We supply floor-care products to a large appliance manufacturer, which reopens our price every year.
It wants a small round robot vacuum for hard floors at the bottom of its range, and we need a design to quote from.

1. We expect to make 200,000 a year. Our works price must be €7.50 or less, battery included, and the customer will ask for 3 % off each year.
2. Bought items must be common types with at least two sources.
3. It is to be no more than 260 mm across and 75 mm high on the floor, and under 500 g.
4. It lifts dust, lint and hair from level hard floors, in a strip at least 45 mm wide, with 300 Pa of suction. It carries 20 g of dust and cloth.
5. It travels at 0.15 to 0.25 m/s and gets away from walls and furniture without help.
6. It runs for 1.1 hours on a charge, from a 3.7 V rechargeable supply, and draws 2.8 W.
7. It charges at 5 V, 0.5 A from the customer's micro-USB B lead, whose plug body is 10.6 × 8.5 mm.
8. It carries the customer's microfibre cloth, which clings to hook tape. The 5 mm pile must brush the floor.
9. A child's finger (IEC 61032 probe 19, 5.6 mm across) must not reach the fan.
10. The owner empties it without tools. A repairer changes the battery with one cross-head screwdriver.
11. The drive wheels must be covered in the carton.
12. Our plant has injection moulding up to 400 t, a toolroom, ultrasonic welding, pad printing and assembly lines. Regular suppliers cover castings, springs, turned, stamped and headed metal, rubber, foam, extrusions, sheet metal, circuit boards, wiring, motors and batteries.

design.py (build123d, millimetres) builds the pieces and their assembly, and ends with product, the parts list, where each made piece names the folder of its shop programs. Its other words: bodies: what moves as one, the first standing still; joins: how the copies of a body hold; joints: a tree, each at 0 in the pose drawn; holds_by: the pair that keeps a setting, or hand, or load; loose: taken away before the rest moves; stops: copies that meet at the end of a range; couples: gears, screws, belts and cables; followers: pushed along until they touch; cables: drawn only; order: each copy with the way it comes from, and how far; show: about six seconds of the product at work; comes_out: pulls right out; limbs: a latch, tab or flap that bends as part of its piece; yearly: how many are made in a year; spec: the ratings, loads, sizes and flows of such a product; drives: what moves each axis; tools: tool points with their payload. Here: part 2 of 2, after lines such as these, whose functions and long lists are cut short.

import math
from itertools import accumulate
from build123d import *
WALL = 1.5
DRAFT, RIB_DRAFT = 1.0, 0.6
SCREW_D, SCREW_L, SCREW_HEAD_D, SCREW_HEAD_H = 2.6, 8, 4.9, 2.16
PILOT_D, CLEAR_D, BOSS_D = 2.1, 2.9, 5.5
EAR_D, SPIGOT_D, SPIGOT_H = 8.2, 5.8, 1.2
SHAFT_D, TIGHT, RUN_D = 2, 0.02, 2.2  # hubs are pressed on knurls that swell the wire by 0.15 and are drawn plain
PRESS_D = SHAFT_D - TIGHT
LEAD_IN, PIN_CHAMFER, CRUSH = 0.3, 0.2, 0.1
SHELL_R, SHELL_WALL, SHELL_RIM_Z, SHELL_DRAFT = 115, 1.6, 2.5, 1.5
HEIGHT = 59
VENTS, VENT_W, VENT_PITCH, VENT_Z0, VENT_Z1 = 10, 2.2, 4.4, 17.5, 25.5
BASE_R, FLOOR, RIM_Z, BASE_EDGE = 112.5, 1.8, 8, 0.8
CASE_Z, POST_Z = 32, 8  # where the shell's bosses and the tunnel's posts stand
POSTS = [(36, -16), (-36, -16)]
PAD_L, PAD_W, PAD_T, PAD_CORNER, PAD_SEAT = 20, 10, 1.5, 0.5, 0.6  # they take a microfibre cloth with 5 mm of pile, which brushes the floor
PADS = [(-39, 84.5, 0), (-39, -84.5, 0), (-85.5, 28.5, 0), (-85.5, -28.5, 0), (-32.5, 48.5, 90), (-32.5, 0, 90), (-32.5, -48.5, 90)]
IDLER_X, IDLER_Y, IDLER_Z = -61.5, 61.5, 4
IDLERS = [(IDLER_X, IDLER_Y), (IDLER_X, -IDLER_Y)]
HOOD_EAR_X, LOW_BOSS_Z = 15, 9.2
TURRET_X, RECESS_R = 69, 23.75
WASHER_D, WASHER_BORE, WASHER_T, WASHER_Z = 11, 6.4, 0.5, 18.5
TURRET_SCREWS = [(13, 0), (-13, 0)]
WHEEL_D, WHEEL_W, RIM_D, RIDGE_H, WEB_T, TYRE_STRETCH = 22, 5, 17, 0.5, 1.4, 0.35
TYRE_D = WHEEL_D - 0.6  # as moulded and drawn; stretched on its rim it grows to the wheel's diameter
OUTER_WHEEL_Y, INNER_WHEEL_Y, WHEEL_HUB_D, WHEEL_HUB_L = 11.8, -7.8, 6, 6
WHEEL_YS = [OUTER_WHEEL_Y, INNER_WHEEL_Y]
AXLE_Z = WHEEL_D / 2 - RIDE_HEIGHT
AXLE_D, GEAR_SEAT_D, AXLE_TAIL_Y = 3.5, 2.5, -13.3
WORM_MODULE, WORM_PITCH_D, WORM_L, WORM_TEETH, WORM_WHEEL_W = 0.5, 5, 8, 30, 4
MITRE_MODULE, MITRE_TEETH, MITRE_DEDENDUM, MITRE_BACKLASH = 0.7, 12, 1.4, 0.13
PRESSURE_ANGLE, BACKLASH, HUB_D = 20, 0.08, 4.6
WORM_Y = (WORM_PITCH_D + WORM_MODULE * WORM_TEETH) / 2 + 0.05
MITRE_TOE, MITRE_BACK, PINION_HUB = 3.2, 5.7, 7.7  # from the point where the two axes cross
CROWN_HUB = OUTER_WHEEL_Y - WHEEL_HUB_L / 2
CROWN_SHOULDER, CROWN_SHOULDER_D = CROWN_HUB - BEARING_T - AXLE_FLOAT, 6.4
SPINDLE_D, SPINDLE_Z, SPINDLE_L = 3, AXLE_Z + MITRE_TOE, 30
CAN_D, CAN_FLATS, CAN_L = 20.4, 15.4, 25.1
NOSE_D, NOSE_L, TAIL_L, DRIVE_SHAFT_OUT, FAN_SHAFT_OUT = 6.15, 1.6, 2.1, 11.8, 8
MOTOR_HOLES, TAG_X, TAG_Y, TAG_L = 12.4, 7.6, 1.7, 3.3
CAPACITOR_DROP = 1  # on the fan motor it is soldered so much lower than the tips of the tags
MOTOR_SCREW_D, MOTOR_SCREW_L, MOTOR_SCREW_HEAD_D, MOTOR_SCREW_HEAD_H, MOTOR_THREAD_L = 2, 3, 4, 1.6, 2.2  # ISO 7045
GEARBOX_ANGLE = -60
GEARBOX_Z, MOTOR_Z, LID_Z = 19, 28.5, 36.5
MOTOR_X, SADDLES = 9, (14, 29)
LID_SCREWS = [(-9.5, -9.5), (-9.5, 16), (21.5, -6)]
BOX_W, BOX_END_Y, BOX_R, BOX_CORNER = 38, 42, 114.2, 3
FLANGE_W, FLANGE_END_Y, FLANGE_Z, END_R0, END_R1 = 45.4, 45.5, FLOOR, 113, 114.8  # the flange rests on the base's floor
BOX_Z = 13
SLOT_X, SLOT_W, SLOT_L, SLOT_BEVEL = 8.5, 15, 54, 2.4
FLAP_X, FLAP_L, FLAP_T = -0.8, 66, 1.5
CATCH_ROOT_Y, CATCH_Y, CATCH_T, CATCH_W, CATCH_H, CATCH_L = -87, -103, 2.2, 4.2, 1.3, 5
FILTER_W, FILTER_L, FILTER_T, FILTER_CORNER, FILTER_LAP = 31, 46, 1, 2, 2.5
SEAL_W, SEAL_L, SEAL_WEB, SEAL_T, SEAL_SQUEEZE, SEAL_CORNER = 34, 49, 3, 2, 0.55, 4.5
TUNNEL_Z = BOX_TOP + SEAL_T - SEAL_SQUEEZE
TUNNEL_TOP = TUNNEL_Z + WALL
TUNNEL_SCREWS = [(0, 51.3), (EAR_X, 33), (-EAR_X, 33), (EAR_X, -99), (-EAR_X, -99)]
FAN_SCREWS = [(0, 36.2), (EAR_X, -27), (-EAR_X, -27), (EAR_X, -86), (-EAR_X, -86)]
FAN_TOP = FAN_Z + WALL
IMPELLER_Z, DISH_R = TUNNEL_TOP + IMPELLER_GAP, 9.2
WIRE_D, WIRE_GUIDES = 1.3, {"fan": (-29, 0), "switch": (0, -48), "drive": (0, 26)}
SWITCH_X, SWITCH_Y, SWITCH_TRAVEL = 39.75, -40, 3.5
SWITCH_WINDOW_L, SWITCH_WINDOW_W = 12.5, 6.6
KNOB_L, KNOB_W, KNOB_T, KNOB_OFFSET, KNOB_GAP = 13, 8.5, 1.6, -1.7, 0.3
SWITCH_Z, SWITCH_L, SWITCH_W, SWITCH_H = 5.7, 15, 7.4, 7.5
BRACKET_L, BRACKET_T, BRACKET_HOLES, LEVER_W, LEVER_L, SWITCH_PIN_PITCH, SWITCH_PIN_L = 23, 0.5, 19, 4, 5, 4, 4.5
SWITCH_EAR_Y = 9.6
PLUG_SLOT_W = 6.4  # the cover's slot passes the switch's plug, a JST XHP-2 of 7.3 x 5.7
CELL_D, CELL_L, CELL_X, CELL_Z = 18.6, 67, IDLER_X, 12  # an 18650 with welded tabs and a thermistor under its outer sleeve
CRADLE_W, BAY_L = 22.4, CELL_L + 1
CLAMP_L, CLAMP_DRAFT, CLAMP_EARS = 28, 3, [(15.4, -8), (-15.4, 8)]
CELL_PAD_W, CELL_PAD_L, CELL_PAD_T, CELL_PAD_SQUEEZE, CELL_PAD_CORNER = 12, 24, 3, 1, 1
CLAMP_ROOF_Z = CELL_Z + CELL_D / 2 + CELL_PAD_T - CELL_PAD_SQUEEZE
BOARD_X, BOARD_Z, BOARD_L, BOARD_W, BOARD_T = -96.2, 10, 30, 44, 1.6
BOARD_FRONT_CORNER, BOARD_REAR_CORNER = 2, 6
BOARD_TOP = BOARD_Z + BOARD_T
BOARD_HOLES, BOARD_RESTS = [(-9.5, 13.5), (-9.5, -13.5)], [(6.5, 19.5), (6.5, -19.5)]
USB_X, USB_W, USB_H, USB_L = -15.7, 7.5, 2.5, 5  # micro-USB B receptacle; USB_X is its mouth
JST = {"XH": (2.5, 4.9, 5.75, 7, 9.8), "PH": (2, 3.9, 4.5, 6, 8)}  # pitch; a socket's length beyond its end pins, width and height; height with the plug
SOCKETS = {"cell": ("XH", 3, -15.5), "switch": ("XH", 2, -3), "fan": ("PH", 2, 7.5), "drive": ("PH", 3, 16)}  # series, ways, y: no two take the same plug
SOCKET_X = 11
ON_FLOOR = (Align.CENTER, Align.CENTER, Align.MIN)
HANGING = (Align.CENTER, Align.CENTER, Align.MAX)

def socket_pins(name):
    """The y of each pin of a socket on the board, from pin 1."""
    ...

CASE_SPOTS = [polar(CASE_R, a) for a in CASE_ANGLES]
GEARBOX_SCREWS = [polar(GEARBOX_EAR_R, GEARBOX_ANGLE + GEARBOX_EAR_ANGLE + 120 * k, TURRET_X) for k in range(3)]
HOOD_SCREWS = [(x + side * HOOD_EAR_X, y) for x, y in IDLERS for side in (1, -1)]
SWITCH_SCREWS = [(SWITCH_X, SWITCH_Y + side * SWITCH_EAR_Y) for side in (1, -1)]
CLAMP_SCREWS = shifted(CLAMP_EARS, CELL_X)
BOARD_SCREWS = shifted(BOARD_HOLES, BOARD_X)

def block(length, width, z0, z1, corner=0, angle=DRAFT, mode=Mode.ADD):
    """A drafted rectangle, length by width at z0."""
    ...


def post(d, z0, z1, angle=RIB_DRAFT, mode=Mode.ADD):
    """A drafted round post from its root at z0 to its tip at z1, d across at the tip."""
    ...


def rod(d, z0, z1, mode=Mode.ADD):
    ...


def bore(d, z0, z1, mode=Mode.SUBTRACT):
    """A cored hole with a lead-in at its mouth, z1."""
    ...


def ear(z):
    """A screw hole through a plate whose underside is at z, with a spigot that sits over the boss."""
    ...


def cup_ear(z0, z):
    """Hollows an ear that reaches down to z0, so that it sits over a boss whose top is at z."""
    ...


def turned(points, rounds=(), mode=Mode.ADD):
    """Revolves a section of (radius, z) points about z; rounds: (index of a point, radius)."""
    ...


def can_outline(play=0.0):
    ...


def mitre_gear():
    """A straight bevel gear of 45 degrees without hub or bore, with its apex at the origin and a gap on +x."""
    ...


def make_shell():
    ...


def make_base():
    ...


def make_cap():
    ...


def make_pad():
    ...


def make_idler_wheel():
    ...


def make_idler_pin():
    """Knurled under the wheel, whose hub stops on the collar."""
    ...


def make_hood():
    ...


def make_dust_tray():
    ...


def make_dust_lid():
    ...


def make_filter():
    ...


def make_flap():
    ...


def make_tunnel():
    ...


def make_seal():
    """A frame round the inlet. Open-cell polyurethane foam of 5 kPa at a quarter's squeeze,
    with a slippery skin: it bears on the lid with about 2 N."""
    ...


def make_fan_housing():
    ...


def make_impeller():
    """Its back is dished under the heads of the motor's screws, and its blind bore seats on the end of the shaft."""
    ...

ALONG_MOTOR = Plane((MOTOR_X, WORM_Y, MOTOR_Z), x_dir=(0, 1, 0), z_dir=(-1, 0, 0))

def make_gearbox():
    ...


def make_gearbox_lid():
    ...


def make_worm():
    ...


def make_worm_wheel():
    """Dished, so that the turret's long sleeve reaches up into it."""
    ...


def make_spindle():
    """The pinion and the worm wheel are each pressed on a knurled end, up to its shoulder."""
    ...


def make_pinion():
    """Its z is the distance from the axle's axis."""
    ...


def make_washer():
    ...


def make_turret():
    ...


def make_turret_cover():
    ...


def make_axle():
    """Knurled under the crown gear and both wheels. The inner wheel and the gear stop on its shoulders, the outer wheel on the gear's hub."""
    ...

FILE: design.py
def make_crown_gear():
    """Its z is the distance from the spindle's axis. The end of its hub is the axle's journal, whose length alone sets the end float."""
    with BuildPart() as crown:
        add(mitre_gear())
        post(CROWN_SHOULDER_D, MITRE_BACK, CROWN_SHOULDER)
        rod(HUB_D, CROWN_SHOULDER, CROWN_HUB)
        bore(GEAR_SEAT_D - TIGHT, CROWN_HUB, MITRE_TOE)
    return crown.part


def make_drive_wheel():
    r, half, hub_r, hub = RIM_D / 2, WHEEL_W / 2, WHEEL_HUB_D / 2, WHEEL_HUB_L / 2
    side = [(hub_r, hub), (hub_r + 0.05, WEB_T / 2), (r - 1.3, WEB_T / 2), (r - 1.25, half), (r - LEAD_IN, half), (r, half - LEAD_IN), (r, WEB_T / 2), (r + RIDGE_H, WEB_T / 2 - 0.2)]
    with BuildPart() as wheel:
        turned([(0, hub), *side, *[(x, -z) for x, z in side[::-1]], (0, -hub)])
        for end in (hub, -hub):
            bore(PRESS_D, 0, end)
    return wheel.part


def make_tyre():
    r, half = RIM_D / 2 - TYRE_STRETCH, WHEEL_W / 2 - 0.2
    side = [(r + RIDGE_H + 0.1, WEB_T / 2 - 0.15), (r, WEB_T / 2 + 0.05), (r, half), (TYRE_D / 2, half)]
    with BuildPart() as tyre:
        turned([*side, *[(x, -z) for x, z in side[::-1]]], [(3, 0.6), (4, 0.6)])
        with PolarLocations(TYRE_D / 2 + 0.1, 20, 9):
            Cylinder(0.5, WHEEL_W, mode=Mode.SUBTRACT)
    return tyre.part


# Switch

def make_slider():
    stem = SWITCH_WINDOW_W - 0.4
    with BuildPart() as slider:
        with BuildSketch():
            with Locations((KNOB_OFFSET, 0)):
                RectangleRounded(KNOB_L, KNOB_W, 1.8)
        extrude(amount=-KNOB_T)
        # Cross knurl for the thumb
        with Locations((KNOB_OFFSET, 0, -KNOB_T)):
            with GridLocations(1.6, 0, 7, 1):
                Box(0.5, KNOB_W, 0.5, rotation=(0, 45, 0), mode=Mode.SUBTRACT)
            with GridLocations(0, 1.6, 1, 4):
                Box(KNOB_L, 0.5, 0.5, rotation=(45, 0, 0), mode=Mode.SUBTRACT)
        # Stem, whose pocket seats on the lever's tip and grips it with four crush ribs
        top, seat, rib = SWITCH_Z - 1.5, SWITCH_Z - LEVER_L + KNOB_GAP, 0.4
        block(stem + 0.6, stem, 0, top, 0.8, RIB_DRAFT)
        block(LEVER_W + 0.3, LEVER_W + 0.3, top, seat, mode=Mode.SUBTRACT)
        with PolarLocations(LEVER_W / 2 + rib - CRUSH, 4):
            rod(2 * rib, seat, top - 0.7)
            post(0.2, top - 0.7, top - 0.1, math.degrees(math.atan((rib - 0.1) / 0.6)))
    return slider.part


def make_switch_cover():
    w, step, back = SWITCH_W + 0.8, SWITCH_Z + BRACKET_T, SWITCH_Z + BRACKET_T + SWITCH_H
    with BuildPart() as cover:
        block(BRACKET_L + 3.8, w + 2 * WALL, FLOOR, step + WALL, 1.5)
        block(SWITCH_L + 4, w + 2 * WALL - 0.2, step, back + WALL, 1.5)
        block(EAR_D + 0.6, 2 * SWITCH_EAR_Y + EAR_D + 0.6, FLOOR, LOW_BOSS_Z + WALL, EAR_D / 2)
        block(BRACKET_L + 0.8, w, FLOOR, step, mode=Mode.SUBTRACT)
        block(SWITCH_L + 0.8, w - 0.2, step, back, mode=Mode.SUBTRACT)
        with GridLocations(0, 2 * SWITCH_EAR_Y, 1, 2):
            cup_ear(FLOOR, LOW_BOSS_Z)
        with GridLocations(BRACKET_HOLES, 0, 2, 1):
            rod(2.2, step, step + 0.6, Mode.SUBTRACT)
        with BuildSketch(Plane.XY.offset(back)):
            SlotOverall(2 * SWITCH_PIN_PITCH + 4, PLUG_SLOT_W)
        extrude(amount=WALL, mode=Mode.SUBTRACT)
    return cover.part


# Cell holder and board

def make_cell_clamp():
    with BuildPart() as clamp:
        block(CRADLE_W, CLAMP_L, CELL_Z, CLAMP_ROOF_Z + WALL, 1, CLAMP_DRAFT)
        for x, y in CLAMP_EARS:
            with BuildSketch(Plane.XY.offset(CELL_Z)):
                with Locations((x - math.copysign(4, x), y)):
                    SlotCenterToCenter(8, EAR_D)
            extrude(amount=WALL)
        block(CRADLE_W - 2 * WALL, CLAMP_L + 2, CELL_Z, CLAMP_ROOF_Z, angle=CLAMP_DRAFT, mode=Mode.SUBTRACT)
        with Locations(*CLAMP_EARS):
            ear(CELL_Z)
    return clamp.part


def make_cell_pad():
    """Self-adhesive EVA foam of 50 kPa at a third's squeeze, under the clamp's roof: it presses the cell into its saddles."""
    with BuildPart() as pad:
        with BuildSketch():
            RectangleRounded(CELL_PAD_W, CELL_PAD_L, CELL_PAD_CORNER)
        extrude(amount=CELL_PAD_T)
    return pad.part


def make_board():
    with BuildPart() as board:
        with BuildSketch() as outline:
            Rectangle(BOARD_L, BOARD_W)
            fillet(outline.vertices().group_by(Axis.X)[0], BOARD_REAR_CORNER)
            fillet(outline.vertices().group_by(Axis.X)[-1], BOARD_FRONT_CORNER)
            with Locations(*BOARD_HOLES):
                Circle(CLEAR_D / 2, mode=Mode.SUBTRACT)
        extrude(amount=BOARD_T)
    return board.part


# Bought parts

def make_screw():
    with BuildPart() as screw:
        r, head = SCREW_D / 2, SCREW_HEAD_D / 2
        turned([(0, -SCREW_L), (0.25, -SCREW_L), (r, 0.8 * SCREW_D - SCREW_L), (r, 0), (head, 0), (head, 1.25), (head - 0.8, SCREW_HEAD_H), (0, SCREW_HEAD_H)])
        with Locations((0, 0, SCREW_HEAD_H)), PolarLocations(0, 2, angular_range=180):
            Box(2.6, 0.6, 1.1, align=HANGING, mode=Mode.SUBTRACT)
    return screw.part


def make_motor_screw():
    with BuildPart() as screw:
        r, head, top = MOTOR_SCREW_D / 2, MOTOR_SCREW_HEAD_D / 2, MOTOR_SCREW_HEAD_H
        turned([(0, -MOTOR_SCREW_L), (r - 0.25, -MOTOR_SCREW_L), (r, 0.25 - MOTOR_SCREW_L), (r, 0), (head, 0), (head, 0.7), (head - 0.8, top), (0, top)])
        with Locations((0, 0, top)), PolarLocations(0, 2, angular_range=180):
            Box(2, 0.5, 0.9, align=HANGING, mode=Mode.SUBTRACT)
    return screw.part


def make_motor():
    with BuildPart() as motor:
        extrude(can_outline(), amount=-CAN_L)
        fillet(motor.edges().group_by(Axis.Z)[-1], 0.8)
        rod(NOSE_D, -CAN_L - TAIL_L, NOSE_L)
        with Locations((TAG_X, TAG_Y, -CAN_L), (-TAG_X, -TAG_Y, -CAN_L)):
            Box(0.4, 1.8, TAG_L, align=HANGING)
        with GridLocations(MOTOR_HOLES, 0, 2, 1):
            rod(MOTOR_SCREW_D, -MOTOR_THREAD_L, 0, Mode.SUBTRACT)
        rod(SHAFT_D + 0.06, -CAN_L - TAIL_L, NOSE_L, Mode.SUBTRACT)
    return motor.part


def make_motor_shaft(out):
    with BuildPart() as shaft:
        rod(SHAFT_D, -CAN_L - TAIL_L, out)
        chamfer(shaft.edges().filter_by(GeomType.CIRCLE), PIN_CHAMFER)
    return shaft.part


def legs(y, z, spread):
    """Two legs from a capacitor at y to the motor's tags."""
    for side in (1, -1):
        x, way = side * (TAG_X - 0.45), math.copysign(1, y)
        with BuildLine() as leg:
            FilletPolyline((side * spread, y, z), (side * spread, way * 5.2, z), (x, way * 4.2, z), (x, side * TAG_Y - way * 0.9, z), radius=0.6)
        with BuildSketch(Plane(leg.line @ 0, z_dir=leg.line % 0)) as wire_section:
            Circle(0.25)
        sweep(wire_section.sketch, leg.line)


def make_capacitor():
    """A ceramic disc beside the motor's rear boss; in the motor's frame."""
    y, z = CAN_FLATS / 2 + 1, -CAN_L - TAG_L + 0.3
    with BuildPart() as capacitor:
        with Locations((0, y, z)):
            Cylinder(2.4, 2.2)
        fillet(capacitor.edges().filter_by(GeomType.CIRCLE), 0.8)
        legs(y, z, 1.25)
    return capacitor.part


def make_cell():
    with BuildPart() as cell:
        Cylinder(CELL_D / 2, CELL_L)
        fillet(cell.edges().filter_by(GeomType.CIRCLE), 1)
    return cell.part


def make_switch():
    with BuildPart() as switch:
        Box(BRACKET_L, SWITCH_W, BRACKET_T, align=ON_FLOOR)
        Box(SWITCH_L, SWITCH_W, BRACKET_T + SWITCH_H, align=ON_FLOOR)
        with GridLocations(BRACKET_HOLES, 0, 2, 1):
            rod(2.2, 0, BRACKET_T, Mode.SUBTRACT)
        with Locations((0, 0, BRACKET_T + SWITCH_H)), GridLocations(SWITCH_PIN_PITCH, 0, 3, 1):
            Box(0.5, 1.8, SWITCH_PIN_L, align=ON_FLOOR)
        # The slot and the channel that the lever runs in
        Box(LEVER_W + SWITCH_TRAVEL + 0.1, LEVER_W + 0.1, BRACKET_T, align=ON_FLOOR, mode=Mode.SUBTRACT)
        with Locations((0, 0, BRACKET_T)):
            Box(LEVER_W + 2 * SWITCH_TRAVEL + 3.6, LEVER_W + 2.1, 2.1, align=ON_FLOOR, mode=Mode.SUBTRACT)
    return switch.part


def make_switch_lever():
    with BuildPart() as lever:
        with Locations((0, 0, BRACKET_T + 0.05)):
            Box(LEVER_W, LEVER_W, LEVER_L + BRACKET_T + 0.05, align=HANGING)
            Box(LEVER_W + SWITCH_TRAVEL + 3.5, LEVER_W + 2, 2, align=ON_FLOOR)
    return lever.part


def make_usb_socket():
    """Its mouth is at the origin and faces -x."""
    with BuildPart() as socket:
        for inset, depth, mode in ((0, USB_L, Mode.ADD), (0.3, USB_L - 1.4, Mode.SUBTRACT)):
            w, h = USB_W / 2 - inset, USB_H - inset
            with BuildSketch(Plane.YZ):
                Polygon((w - 0.8, inset), (w, inset + 0.8), (w, h), (-w, h), (-w, inset + 0.8), (0.8 - w, inset), align=None)
            extrude(amount=depth, mode=mode)
        with Locations((USB_L / 2, 0, 1.5)):
            Box(USB_L - 1.2, 5, 0.6)
    return socket.part


def socket_sizes(name):
    """Width, length, height, and height with the plug in it."""
    series, ways, _ = SOCKETS[name]
    pitch, ends, width, height, mated = JST[series]
    return width, (ways - 1) * pitch + ends, height, mated


def make_socket(name):
    width, length, height, _ = socket_sizes(name)
    with BuildPart() as socket:
        Box(width, length, height, align=ON_FLOOR)
        with Locations((0, 0, height)):
            Box(width - 1.1, length - 1.1, height - 1.5, align=HANGING, mode=Mode.SUBTRACT)
            with Locations((width / 2, 0)):
                Box(2, 1.6, height - 2, align=HANGING, mode=Mode.SUBTRACT)
    return socket.part


def make_plug(name):
    """In its socket's frame; the rib is its key."""
    width, length, _, mated = socket_sizes(name)
    with BuildPart() as plug:
        with Locations((0, 0, mated)):
            Box(width - 1.04, length - 1.04, mated - 1.5, align=HANGING)
            Box(width - 1.04, length, 1, align=HANGING)
            with Locations((width / 2 - 0.5, 0)):
                Box(1, 1.4, mated - 3, align=HANGING)
    return plug.part



BACK = Pos(Z=HEIGHT) * Rot(X=180)
TURRET = BACK * Pos(TURRET_X, 0)
GEARBOX = TURRET * Rot(Z=GEARBOX_ANGLE)
AXLE = TURRET * Pos(Z=AXLE_Z) * Rot(X=-90)
DRIVE_MOTOR = GEARBOX * ALONG_MOTOR.location
FAN_MOTOR = BACK * Pos(Z=FAN_TOP) * Rot(X=180) * Rot(Z=90)
SWITCH = BACK * Pos(SWITCH_X, SWITCH_Y)
LEVER = SWITCH * Pos(X=-SWITCH_TRAVEL / 2)
BOARD = BACK * Pos(BOARD_X, 0, BOARD_Z)
IDLER_PLACES = [BACK * Pos(x, y, IDLER_Z) * Rot(X=-90) for x, y in IDLERS]
SOCKET_PLACES = {name: BOARD * Pos(SOCKET_X, y, BOARD_T) for name, (_, _, y) in SOCKETS.items()}


def screws(frame, spots, z, from_below=False):
    return [frame * Pos(x, y, z) * Rot(X=180 * from_below) for x, y in spots]


SCREWS = {
    "turret": screws(TURRET, TURRET_SCREWS, AXLE_Z - WALL, True),
    "lid": screws(GEARBOX, LID_SCREWS, LID_Z + WALL),
    "hoods": screws(BACK, HOOD_SCREWS, LOW_BOSS_Z + WALL),
    "switch": screws(BACK, SWITCH_SCREWS, LOW_BOSS_Z + WALL),
    "tunnel": screws(BACK, TUNNEL_SCREWS, TUNNEL_TOP),
    "posts": screws(BACK, POSTS, POST_Z - WALL, True),
    "fan": screws(BACK, FAN_SCREWS, FAN_TOP),
    "gearbox": screws(BACK, GEARBOX_SCREWS, GEARBOX_Z + WALL),
    "clamp": screws(BACK, CLAMP_SCREWS, CELL_Z + WALL),
    "board": screws(BACK, BOARD_SCREWS, BOARD_TOP),
    "case": screws(BACK, CASE_SPOTS, CASE_Z - WALL, True),
}

if __name__ == "__main__":
    screw, pad, idler_wheel, idler_pin, hood, tyre = make_screw(), make_pad(), make_idler_wheel(), make_idler_pin(), make_hood(), make_tyre()
    motor, motor_screw, capacitor, drive_wheel = make_motor(), make_motor_screw(), make_capacitor(), make_drive_wheel()
    assembly = Compound(children=[
        BACK * make_base(),  # Base-1
        BACK * make_shell(),  # Shell-1
        TURRET * make_cap(),  # Transit cap-1
        *[BACK * Pos(x, y, -PAD_SEAT - PAD_T) * Rot(Z=turn) * pad for x, y, turn in PADS],  # Mop pad
        *[place * idler_wheel for place in IDLER_PLACES],  # Idler wheel
        *[place * idler_pin for place in IDLER_PLACES],  # Idler pin
        *[BACK * Pos(x, y) * hood for x, y in IDLERS],  # Idler hood
        BACK * make_dust_tray(),  # Dust tray-1
        BACK * make_dust_lid(),  # Dust lid-1
        BACK * Pos(Z=BOX_Z - FILTER_T) * make_filter(),  # Filter-1
        BACK * Pos(X=FLAP_X) * make_flap(),  # Flap-1
        BACK * make_tunnel(),  # Tunnel-1
        BACK * Pos(Z=TUNNEL_Z - SEAL_T) * make_seal(),  # Seal-1
        BACK * make_fan_housing(),  # Fan housing-1
        FAN_MOTOR * motor,  # Fan motor-1
        FAN_MOTOR * make_motor_shaft(FAN_SHAFT_OUT),  # Fan motor shaft-1
        *[FAN_MOTOR * Pos(side * MOTOR_HOLES / 2, 0, WALL) * motor_screw for side in (1, -1)],  # Motor screw
        BACK * Pos(Z=IMPELLER_Z) * make_impeller(),  # Impeller-1
        GEARBOX * make_gearbox(),  # Gearbox-1
        GEARBOX * make_gearbox_lid(),  # Gearbox lid-1
        DRIVE_MOTOR * motor,  # Drive motor-1
        DRIVE_MOTOR * make_motor_shaft(DRIVE_SHAFT_OUT),  # Drive motor shaft-1
        *[place * capacitor for place in (FAN_MOTOR * Pos(Z=CAPACITOR_DROP), DRIVE_MOTOR)],  # Capacitor
        DRIVE_MOTOR * Pos(Z=MOTOR_X) * make_worm(),  # Worm-1
        GEARBOX * Pos(Z=MOTOR_Z) * Rot(Z=90 + 180 / WORM_TEETH) * make_worm_wheel(),  # Worm wheel-1
        TURRET * Pos(Z=SPINDLE_Z) * make_spindle(),  # Spindle-1
        TURRET * Pos(Z=AXLE_Z) * Rot(Z=180 / MITRE_TEETH) * make_pinion(),  # Pinion-1
        TURRET * Pos(Z=WASHER_Z) * make_washer(),  # Thrust washer-1
        TURRET * make_turret(),  # Turret-1
        TURRET * make_turret_cover(),  # Turret cover-1
        AXLE * make_axle(),  # Axle-1
        AXLE * make_crown_gear(),  # Crown gear-1
        *[AXLE * Pos(Z=y) * drive_wheel for y in WHEEL_YS],  # Drive wheel
        *[AXLE * Pos(Z=y) * tyre for y in WHEEL_YS],  # Tyre
        SWITCH * Pos(Z=SWITCH_Z) * make_switch(),  # Switch-1
        LEVER * Pos(Z=SWITCH_Z) * make_switch_lever(),  # Switch lever-1
        LEVER * Pos(Z=-KNOB_GAP) * make_slider(),  # Slider-1
        SWITCH * make_switch_cover(),  # Switch cover-1
        BACK * Pos(CELL_X, 0, CELL_Z) * Rot(X=-90) * make_cell(),  # Cell-1
        BACK * Pos(X=CELL_X) * make_cell_clamp(),  # Cell clamp-1
        BACK * Pos(CELL_X, 0, CLAMP_ROOF_Z - CELL_PAD_T) * make_cell_pad(),  # Cell pad-1
        BOARD * make_board(),  # Charger board-1
        BOARD * Pos(USB_X, 0, BOARD_T) * make_usb_socket(),  # USB socket-1
        SOCKET_PLACES["cell"] * make_socket("cell"),  # Cell socket-1
        SOCKET_PLACES["cell"] * make_plug("cell"),  # Cell plug-1
        SOCKET_PLACES["switch"] * make_socket("switch"),  # Switch socket-1
        SOCKET_PLACES["switch"] * make_plug("switch"),  # Switch plug-1
        SOCKET_PLACES["fan"] * make_socket("fan"),  # Fan socket-1
        SOCKET_PLACES["fan"] * make_plug("fan"),  # Fan plug-1
        SOCKET_PLACES["drive"] * make_socket("drive"),  # Drive socket-1
        SOCKET_PLACES["drive"] * make_plug("drive"),  # Drive plug-1
        *[place * screw for group in SCREWS.values() for place in group],  # Screw
    ])


def spot(frame, x=0, y=0, z=0):
    return [round(v, 3) for v in (frame * Pos(x, y, z)).position]


def way(frame, x=0, y=0, z=1):
    return [round(b - a, 4) for a, b in zip(frame.position, (frame * Pos(x, y, z)).position)]


def copies(name, count):
    return [f"{name}-{k + 1}" for k in range(count)]


def made(name, material="ABS", finish="black plastic", **flags):
    return {name: {"folder": name.lower().replace(" ", "_"), "material": material, "finish": finish, **flags}}


def hinge(name, on, frame, axis=(0, 0, 1), z=0):
    return {"name": name, "type": "hinge", "on": on, "moves": name, "at": spot(frame, z=z), "axis": way(frame, *axis)}


def put(names, direction, travel=30):
    return {"put": [names] if isinstance(names, str) else names, "from": direction, "travel": travel}


def wire(colour, *corners):
    """A 24 AWG lead that sweeps round corners given in the robot's frame, or as (frame, x, y, z)."""
    path = [Vector(spot(*p) if len(p) == 4 else spot(BACK, *p)) for p in corners]
    runs = [b - a for a, b in zip(path, path[1:])]
    room = [run.length * (0.9 if k in (0, len(runs) - 1) else 0.48) for k, run in enumerate(runs)]
    ways = [run.normalized() for run in runs]
    through = [(path[0], ways[0])]
    for k, corner in enumerate(path[1:-1]):
        reach = min(room[k], room[k + 1])
        through += [(corner - ways[k] * reach, ways[k]), (corner + ways[k + 1] * reach, ways[k + 1])]
    through.append((path[-1], ways[-1]))
    return {"d": WIRE_D, "finish": f"{colour} plastic", "through": [["frame", *[[round(v, 3) for v in vector] for vector in pair]] for pair in through]}


def from_plug(name, pin, rise):
    return [(BOARD, SOCKET_X, socket_pins(name)[pin], BOARD_T + socket_sizes(name)[-1] + z) for z in (0, rise)]


def through_guide(name, side, before, after):
    x, y = WIRE_GUIDES[name]
    return [(x + step, y + side * 0.7, FAN_TOP + 3) for step in (-before, after)]


def cell_lead(pin, colour):
    """One of the three wires that come with the cell: plus, minus and thermistor."""
    x, end = CELL_X + 2 * (1 - pin), -CELL_L / 2
    turn = end - 12 + 2 * pin
    return wire(colour, *from_plug("cell", pin, 11 - 2 * pin), (x - 8, turn, 32 - 2 * pin), (x, turn, CELL_Z + 4), (x, end, CELL_Z + 4))


def leads(side, colour):
    """One pole's wires from the board to the switch, to the fan motor and to the drive motor."""
    pin = 0 if side > 0 else -1
    pin_x, pin_z = SWITCH_X + (1 + side) * SWITCH_PIN_PITCH / 2, SWITCH_Z + BRACKET_T + SWITCH_H + SWITCH_PIN_L
    tag_x, y = MOTOR_X + CAN_L + TAG_L - 0.5, WORM_Y + side * TAG_X

    def fan_tag(out):
        return FAN_MOTOR, -side * (TAG_X + out), -side * TAG_Y, -CAN_L - 1.2

    return [
        wire("red", *from_plug("switch", pin, 8), (-55, -30 + 1.5 * side, 29), *through_guide("switch", side, 20, 18),
             (pin_x, SWITCH_Y, FAN_TOP + 5 + 2 * side), (pin_x, SWITCH_Y, pin_z)),
        wire(colour, *from_plug("fan", pin, 10), *through_guide("fan", side, 22, 8), (-19, side * 8, 46), fan_tag(12), fan_tag(0.2)),
        wire(colour, *from_plug("drive", pin, 10), *through_guide("drive", side, 40, 22), (GEARBOX, -12, WORM_Y + side, 43), (GEARBOX, 25, y, 42),
             (GEARBOX, tag_x, y, 42), (GEARBOX, tag_x, y, MOTOR_Z - side * TAG_Y + 0.9)),
    ]


INSIDE, OUTSIDE, RIGHT = way(BACK), way(BACK, z=-1), way(BACK, 0, -1, 0)
LEFT = way(BACK, 0, 1, 0)
SCREW = {group: copies("Screw", last)[-len(SCREWS[group]):] for group, last in zip(SCREWS, accumulate(map(len, SCREWS.values())))}
DRIVE_MOTOR_NAME = "brushed DC motor, 130 frame, knurled shaft, 3.7 V 0.18 A 4200 rpm"
FAN_MOTOR_NAME = "brushed DC motor, 130 frame, short knurled shaft, two M2 holes, 3.7 V 0.55 A 10500 rpm, clockwise from the shaft end with plus on the red lead"
SWITCH_NAME = "panel slide switch 1P2T with detent, 19 mm fixing centres, 3 A"
DRIVE_PARTS = ["Drive motor-1", "Drive motor shaft-1"]
FAN_PARTS = ["Fan motor-1", "Fan motor shaft-1"]
CATCHES = {"front catch": 1, "rear catch": -1}
HEADERS, PLUGS = [[f"{name.title()} {kind}-1" for name in SOCKETS] for kind in ("socket", "plug")]

product = {
    "name": "Bump-and-go robot floor sweeper",
    "yearly": 200000,
    "pieces": {
        **made("Base", finish="#3a383c plastic"), **made("Shell", finish="white plastic"),
        **made("Transit cap", "PP", "#3a383c plastic", flexible=True),  # only its thin skirt springs
        **made("Mop pad", "fabric", "#dcdcdc fabric"),  # self-adhesive nylon hook tape
        **made("Idler wheel"), **made("Idler pin", "cold-heading steel C10C", "nickel"), **made("Idler hood"),
        **made("Dust tray", finish="#3a383c plastic"), **made("Dust lid"), **made("Filter", "felt", "#55565a felt"),
        **made("Flap", "silicone", "#aab4b6 plastic"),  # 40 Shore A; its foot is squeezed by a fifth in the groove
        **made("Tunnel"), **made("Seal", "foam", "black foam"), **made("Fan housing"), **made("Impeller", finish="white plastic"),
        **made("Gearbox"), **made("Gearbox lid"),
        **made("Worm", "acetal (POM)", "white plastic"), **made("Worm wheel", "PA6", "white plastic"),
        **made("Pinion", "acetal (POM)", "white plastic"), **made("Crown gear", "PA6", "white plastic"),
        **made("Spindle", "cold-heading steel C10C", "nickel"), **made("Axle", "cold-heading steel C10C", "nickel"),
        **made("Thrust washer", "stainless steel 304", "stainless steel"),
        **made("Turret"), **made("Turret cover"), **made("Drive wheel", finish="white plastic"),
        **made("Tyre", "TPE", "black rubber"),
        **made("Slider", finish="#3a383c plastic"), **made("Switch cover"), **made("Cell clamp"), **made("Cell pad", "foam", "black foam"),
        **made("Charger board", "FR4", "green plastic"),
        "Screw": {"bought": f"TAPPING {SCREW_D}x{SCREW_L}"},
        "Motor screw": {"bought": f"ISO7045 M{MOTOR_SCREW_D}x{MOTOR_SCREW_L}"},
        "Cell": {"bought": "lithium-ion cell 18650, 3.7 V 1200 mAh, with welded tabs, 10k NTC thermistor and three-wire lead", "finish": "blue plastic", "grams": 38},
        "Drive motor": {"bought": DRIVE_MOTOR_NAME, "material": "steel", "finish": "zinc steel", "grams": 17},
        "Drive motor shaft": {"bought": DRIVE_MOTOR_NAME, "material": "steel", "finish": "steel", "grams": 1},
        "Fan motor": {"bought": FAN_MOTOR_NAME, "material": "steel", "finish": "zinc steel", "grams": 17,
                      "threads": [{"male": False, "d": MOTOR_SCREW_D, "pitch": 0.4, "from": [x, 0, 0], "to": [x, 0, -MOTOR_THREAD_L]} for x in (MOTOR_HOLES / 2, -MOTOR_HOLES / 2)]},
        "Fan motor shaft": {"bought": FAN_MOTOR_NAME, "material": "steel", "finish": "steel", "grams": 1},
        "Capacitor": {"bought": "ceramic disc capacitor 100 nF 50 V, tinned leads", "finish": "orange plastic", "grams": 0.2},
        "Switch": {"bought": SWITCH_NAME, "material": "steel", "finish": "black steel", "grams": 1.6},
        "Switch lever": {"bought": SWITCH_NAME, "material": "PA6", "finish": "black plastic", "grams": 0.3},
        "USB socket": {"bought": "micro-USB B socket 5 V 1.8 A", "material": "brass", "finish": "nickel", "grams": 0.3},
        "Cell socket": {"bought": "JST XH header B3B-XH-A, 3 pins, 3 A", "finish": "white plastic", "grams": 0.3},
        "Cell plug": {"bought": "JST XH plug XHP-3 with crimped contacts, 3 A", "finish": "white plastic", "grams": 0.25},
        "Switch socket": {"bought": "JST XH header B2B-XH-A, 2 pins, 3 A", "finish": "white plastic", "grams": 0.25},
        "Switch plug": {"bought": "JST XH plug XHP-2 with crimped contacts, 3 A", "finish": "white plastic", "grams": 0.2},
        "Fan socket": {"bought": "JST PH header B2B-PH-K, 2 pins, 2 A", "finish": "white plastic", "grams": 0.15},
        "Fan plug": {"bought": "JST PH plug PHR-2 with crimped contacts, 2 A", "finish": "white plastic", "grams": 0.1},
        "Drive socket": {"bought": "JST PH header B3B-PH-K, 3 pins, 2 A", "finish": "white plastic", "grams": 0.2},
        "Drive plug": {"bought": "JST PH plug PHR-3 with crimped contacts in its outer ways, 2 A", "finish": "white plastic", "grams": 0.15},
    },
    "bodies": {
        "frame": ["Base-1", "Shell-1"],
        "swivel": ["Turret-1", "Turret cover-1", "Thrust washer-1", *SCREW["turret"]],
        "axle": ["Axle-1", "Crown gear-1", *copies("Drive wheel", 2), *copies("Tyre", 2)],
        "spindle": ["Spindle-1", "Pinion-1", "Worm wheel-1"],
        "worm": ["Drive motor shaft-1", "Worm-1"],
        "fan": ["Fan motor shaft-1", "Impeller-1"],
        "left idler": ["Idler wheel-1", "Idler pin-1"],
        "right idler": ["Idler wheel-2", "Idler pin-2"],
        "switch": ["Switch lever-1", "Slider-1"],
        "dust box": ["Dust tray-1", "Dust lid-1", "Filter-1", "Flap-1"],
        "cap": ["Transit cap-1"],
    },
    "joins": [
        *[[pad, "Base-1", "glue"] for pad in copies("Mop pad", len(PADS))], ["Seal-1", "Tunnel-1", "glue"], ["Cell pad-1", "Cell clamp-1", "glue"],
        ["Idler pin-1", "Idler wheel-1", "press"], ["Idler pin-2", "Idler wheel-2", "press"],
        ["Dust lid-1", "Dust tray-1", "snap"], ["Flap-1", "Dust tray-1", "press"],
        ["Filter-1", "Dust lid-1", "glue"],  # heat-sealed round its edge
        ["Impeller-1", "Fan motor shaft-1", "press"], ["Worm-1", "Drive motor shaft-1", "press"],
        ["Capacitor-1", "Fan motor-1", "solder"], ["Capacitor-2", "Drive motor-1", "solder"],
        ["Pinion-1", "Spindle-1", "press"], ["Worm wheel-1", "Spindle-1", "press"],
        ["Crown gear-1", "Axle-1", "press"], ["Drive wheel-1", "Axle-1", "press"], ["Drive wheel-2", "Axle-1", "press"],
        ["Tyre-1", "Drive wheel-1", "press"], ["Tyre-2", "Drive wheel-2", "press"],  # stretched on over a ridge
        ["Slider-1", "Switch lever-1", "press"],
        *[[socket, "Charger board-1", "solder"] for socket in ["USB socket-1", *HEADERS]],
        *[[plug, socket, "press"] for plug, socket in zip(PLUGS, HEADERS)],  # plugged in, with a friction lock
    ],
    "joints": [
        {"name": "cap", "type": "slide", "on": "frame", "moves": "cap", "at": spot(TURRET), "axis": OUTSIDE, "range": [0, 40], "loose": True},
        hinge("spindle", "frame", TURRET, (0, 0, -1), MOTOR_Z),
        hinge("swivel", "spindle", TURRET, (0, 0, -1), WASHER_Z),  # it runs in the gearbox's sleeve too; its angle counts from the spindle
        hinge("axle", "swivel", AXLE),
        hinge("worm", "frame", DRIVE_MOTOR),
        hinge("fan", "frame", FAN_MOTOR, (0, 0, -1)),  # clockwise from the shaft's end, so that the blades' tips trail
        hinge("left idler", "frame", IDLER_PLACES[0]),
        hinge("right idler", "frame", IDLER_PLACES[1]),
        {"name": "switch", "type": "slide", "on": "frame", "moves": "switch", "at": spot(LEVER, z=SWITCH_Z), "axis": way(BACK, 1, 0, 0), "range": [0, SWITCH_TRAVEL],
         "holds_by": ["Switch lever-1", "Switch-1"]},
        {"name": "dust box", "type": "slide", "on": "frame", "moves": "dust box", "at": spot(BACK, z=FLANGE_Z), "axis": RIGHT, "range": [0, 165], "comes_out": True,
         "holds_by": ["front catch", "Tunnel-1"]},
    ],
    "limbs": [{"name": name, "of": "Dust tray-1", "at": spot(BACK, side * (FLANGE_W - CATCH_T) / 2, CATCH_ROOT_Y, FLANGE_Z + CATCH_W / 2), "axis": way(BACK, z=-side), "range": [0, 3.6],
               "box": [[min(side * x for x in (BOX_W / 2 + 1, FLANGE_W)), CATCH_Y - CATCH_L / 2 - 0.5, FLANGE_Z - 0.1],
                       [max(side * x for x in (BOX_W / 2 + 1, FLANGE_W)), CATCH_ROOT_Y, FLANGE_Z + CATCH_W + 0.1]]} for name, side in CATCHES.items()],
    "followers": [{"joint": name, "between": ["Dust tray-1", "Tunnel-1"], "toward": -1} for name in CATCHES],
    "stops": [
        {"joint": "switch", "at": 0, "between": ["Switch lever-1", "Switch-1"]},
        {"joint": "switch", "at": SWITCH_TRAVEL, "between": ["Switch lever-1", "Switch-1"]},
        {"joint": "dust box", "at": 0, "between": ["Dust tray-1", "Base-1"]},
    ],

    # A differential: the turret swivels on the spindle. While the tyres keep its heading, the pinion turns the axle;
    # when the wheels are blocked, the spindle takes the turret round with it.
    "couples": [
        {"follows": "spindle", "drive": "worm", "ratio": 1 / WORM_TEETH, "between": ["Worm wheel-1", "Worm-1"]},
        {"follows": "axle", "drive": "swivel", "ratio": -1, "between": ["Crown gear-1", "Pinion-1"]},
    ],
    "drives": [
        {"joint": "worm", "by": DRIVE_PARTS, "rated": 0.0008, "peak": 0.0031, "speed": 25200},  # 9 mN m (0.8 N), 140 rpm and 0.16 m/s at the wheels
        {"joint": "fan", "by": FAN_PARTS, "rated": 0.0009, "peak": 0.004, "speed": 63000},
    ],
    "tools": [{"on": "Dust tray-1", "at": spot(BACK, SLOT_X), "payload_kg": 0.02}],
    # Rail VBUS: micro-USB, 5 V 0.5 A, to the TP4056 charger on the board, which reads the cell's own thermistor by the yellow wire.
    #   A MOSFET opens that wire when VBUS is absent, so that the thermistor can't drain the cell past the protector.
    # Rail VBAT: the cell, 3.7 V, 0.73 A running and 2.3 A for an instant at the start, by the cell plug (3 A) through the main fuse and the DW01A protector.
    # Rail MOTOR: VBAT after the slide switch (switch plug, 3 A), which is the stop. Each motor has a plug (2 A) and a resettable fuse of its own:
    #   fan motor: 0.55 A running, 1.8 A stalled; its fuse holds 0.75 A and trips by 1.5 A.
    #   drive motor: 0.18 A running, 0.54 A stalled; its fuse holds 0.2 A and trips by 0.4 A.
    "cables": [cell_lead(pin, colour) for pin, colour in enumerate(("red", "black", "yellow"))] + leads(1, "red") + leads(-1, "black"),
    "order": [
        {"put": ["Base-1"]},
        *[step for k in (1, 2) for step in (
            {"group": f"idler {k}", "steps": [{"put": [f"Idler wheel-{k}"]}, put(f"Idler pin-{k}", LEFT)]}, put(f"@idler {k}", INSIDE))],
        put(copies("Idler hood", 2), INSIDE), put(SCREW["hoods"], INSIDE),
        put(["Switch-1", "Switch lever-1"], INSIDE), put("Switch cover-1", INSIDE), put(SCREW["switch"], INSIDE), put("Slider-1", OUTSIDE),
        {"group": "tunnel", "steps": [{"put": ["Tunnel-1"]}, put("Seal-1", OUTSIDE)]},
        put("@tunnel", INSIDE), put(SCREW["tunnel"], INSIDE), put(SCREW["posts"], OUTSIDE),
        # The motors and the switch come to the line with their leads, plugs and capacitors soldered on.
        {"group": "fan unit", "steps": [
            {"put": ["Fan housing-1"]}, {"group": "fan motor", "steps": [{"put": FAN_PARTS}, put("Capacitor-1", INSIDE)]},
            put("@fan motor", INSIDE, 45), put(copies("Motor screw", 2), OUTSIDE), put("Impeller-1", OUTSIDE)]},
        put("@fan unit", INSIDE), put(SCREW["fan"], INSIDE),
        {"group": "drive unit", "steps": [
            {"put": ["Turret-1"]},
            {"group": "spindle", "steps": [{"put": ["Spindle-1"]}, put("Pinion-1", OUTSIDE)]}, put("@spindle", OUTSIDE, 40),
            # The turret is still open, so that the spindle's foot stands on the press's anvil.
            put("Thrust washer-1", INSIDE), put("Gearbox-1", INSIDE), put("Worm wheel-1", INSIDE),
            {"group": "axle", "steps": [
                {"put": ["Axle-1"]}, put("Crown gear-1", LEFT), put("Drive wheel-1", LEFT), put("Drive wheel-2", RIGHT), put("Tyre-1", LEFT), put("Tyre-2", RIGHT)]},
            put("@axle", OUTSIDE), put("Turret cover-1", OUTSIDE), put(SCREW["turret"], OUTSIDE),
            {"group": "drive motor", "steps": [{"put": DRIVE_PARTS}, put("Worm-1", way(DRIVE_MOTOR)), put("Capacitor-2", way(DRIVE_MOTOR, z=-1))]},
            put("@drive motor", INSIDE), put("Gearbox lid-1", INSIDE), put(SCREW["lid"], INSIDE)]},
        put("@drive unit", INSIDE, 50), put(SCREW["gearbox"], INSIDE),
        {"group": "clamp", "steps": [{"put": ["Cell clamp-1"]}, put("Cell pad-1", OUTSIDE)]},
        put("Cell-1", INSIDE), put("@clamp", INSIDE), put(SCREW["clamp"], INSIDE),
        {"group": "board", "steps": [{"put": ["Charger board-1"]}, put(["USB socket-1", *HEADERS], INSIDE)]},
        put("@board", INSIDE), put(SCREW["board"], INSIDE), put(PLUGS, INSIDE),
        put("Shell-1", INSIDE, 70), put(SCREW["case"], OUTSIDE, 40),
        {"group": "dust box", "steps": [
            {"put": ["Dust tray-1"]}, put("Flap-1", OUTSIDE),
            {"group": "lid", "steps": [{"put": ["Dust lid-1"]}, put("Filter-1", OUTSIDE)]}, put("@lid", INSIDE)]},
        put("@dust box", RIGHT, 170),
        put(copies("Mop pad", len(PADS)), OUTSIDE), put("Transit cap-1", OUTSIDE),
    ],
    "show": [
        {"move": {"cap": 40}, "seconds": 0.7},
        {"move": {"switch": SWITCH_TRAVEL}, "seconds": 0.4},
        {"move": {"worm": 720 * WORM_TEETH, "swivel": -720, "left idler": 792, "right idler": 792, "fan": 3600}, "seconds": 1.2, "steady": True},
        {"move": {"worm": 1030 * WORM_TEETH, "swivel": -880, "fan": 6300}, "seconds": 0.9, "steady": True},
        {"move": {"worm": 2880 * WORM_TEETH, "swivel": -2880, "left idler": 2000, "right idler": 150, "fan": 12600}, "seconds": 2.3, "steady": True},
        {"move": {"switch": 0}, "seconds": 0.3},
        {"move": {"dust box": 120}, "seconds": 1},
    ],
    "spec": {"size": [2 * SHELL_R, 2 * SHELL_R, None], "grams": 400,
             "volts": 3.7, "watts": 2.8, "run_hours": 1.1,
             "flows": [{"of": "air", "bar": 0.003, "in": spot(BACK, SLOT_X, 0, 3), "out": spot(BACK, VENT_PITCH / 2, 1 - SHELL_R + 0.6, (VENT_Z0 + VENT_Z1) / 2)}]},
}
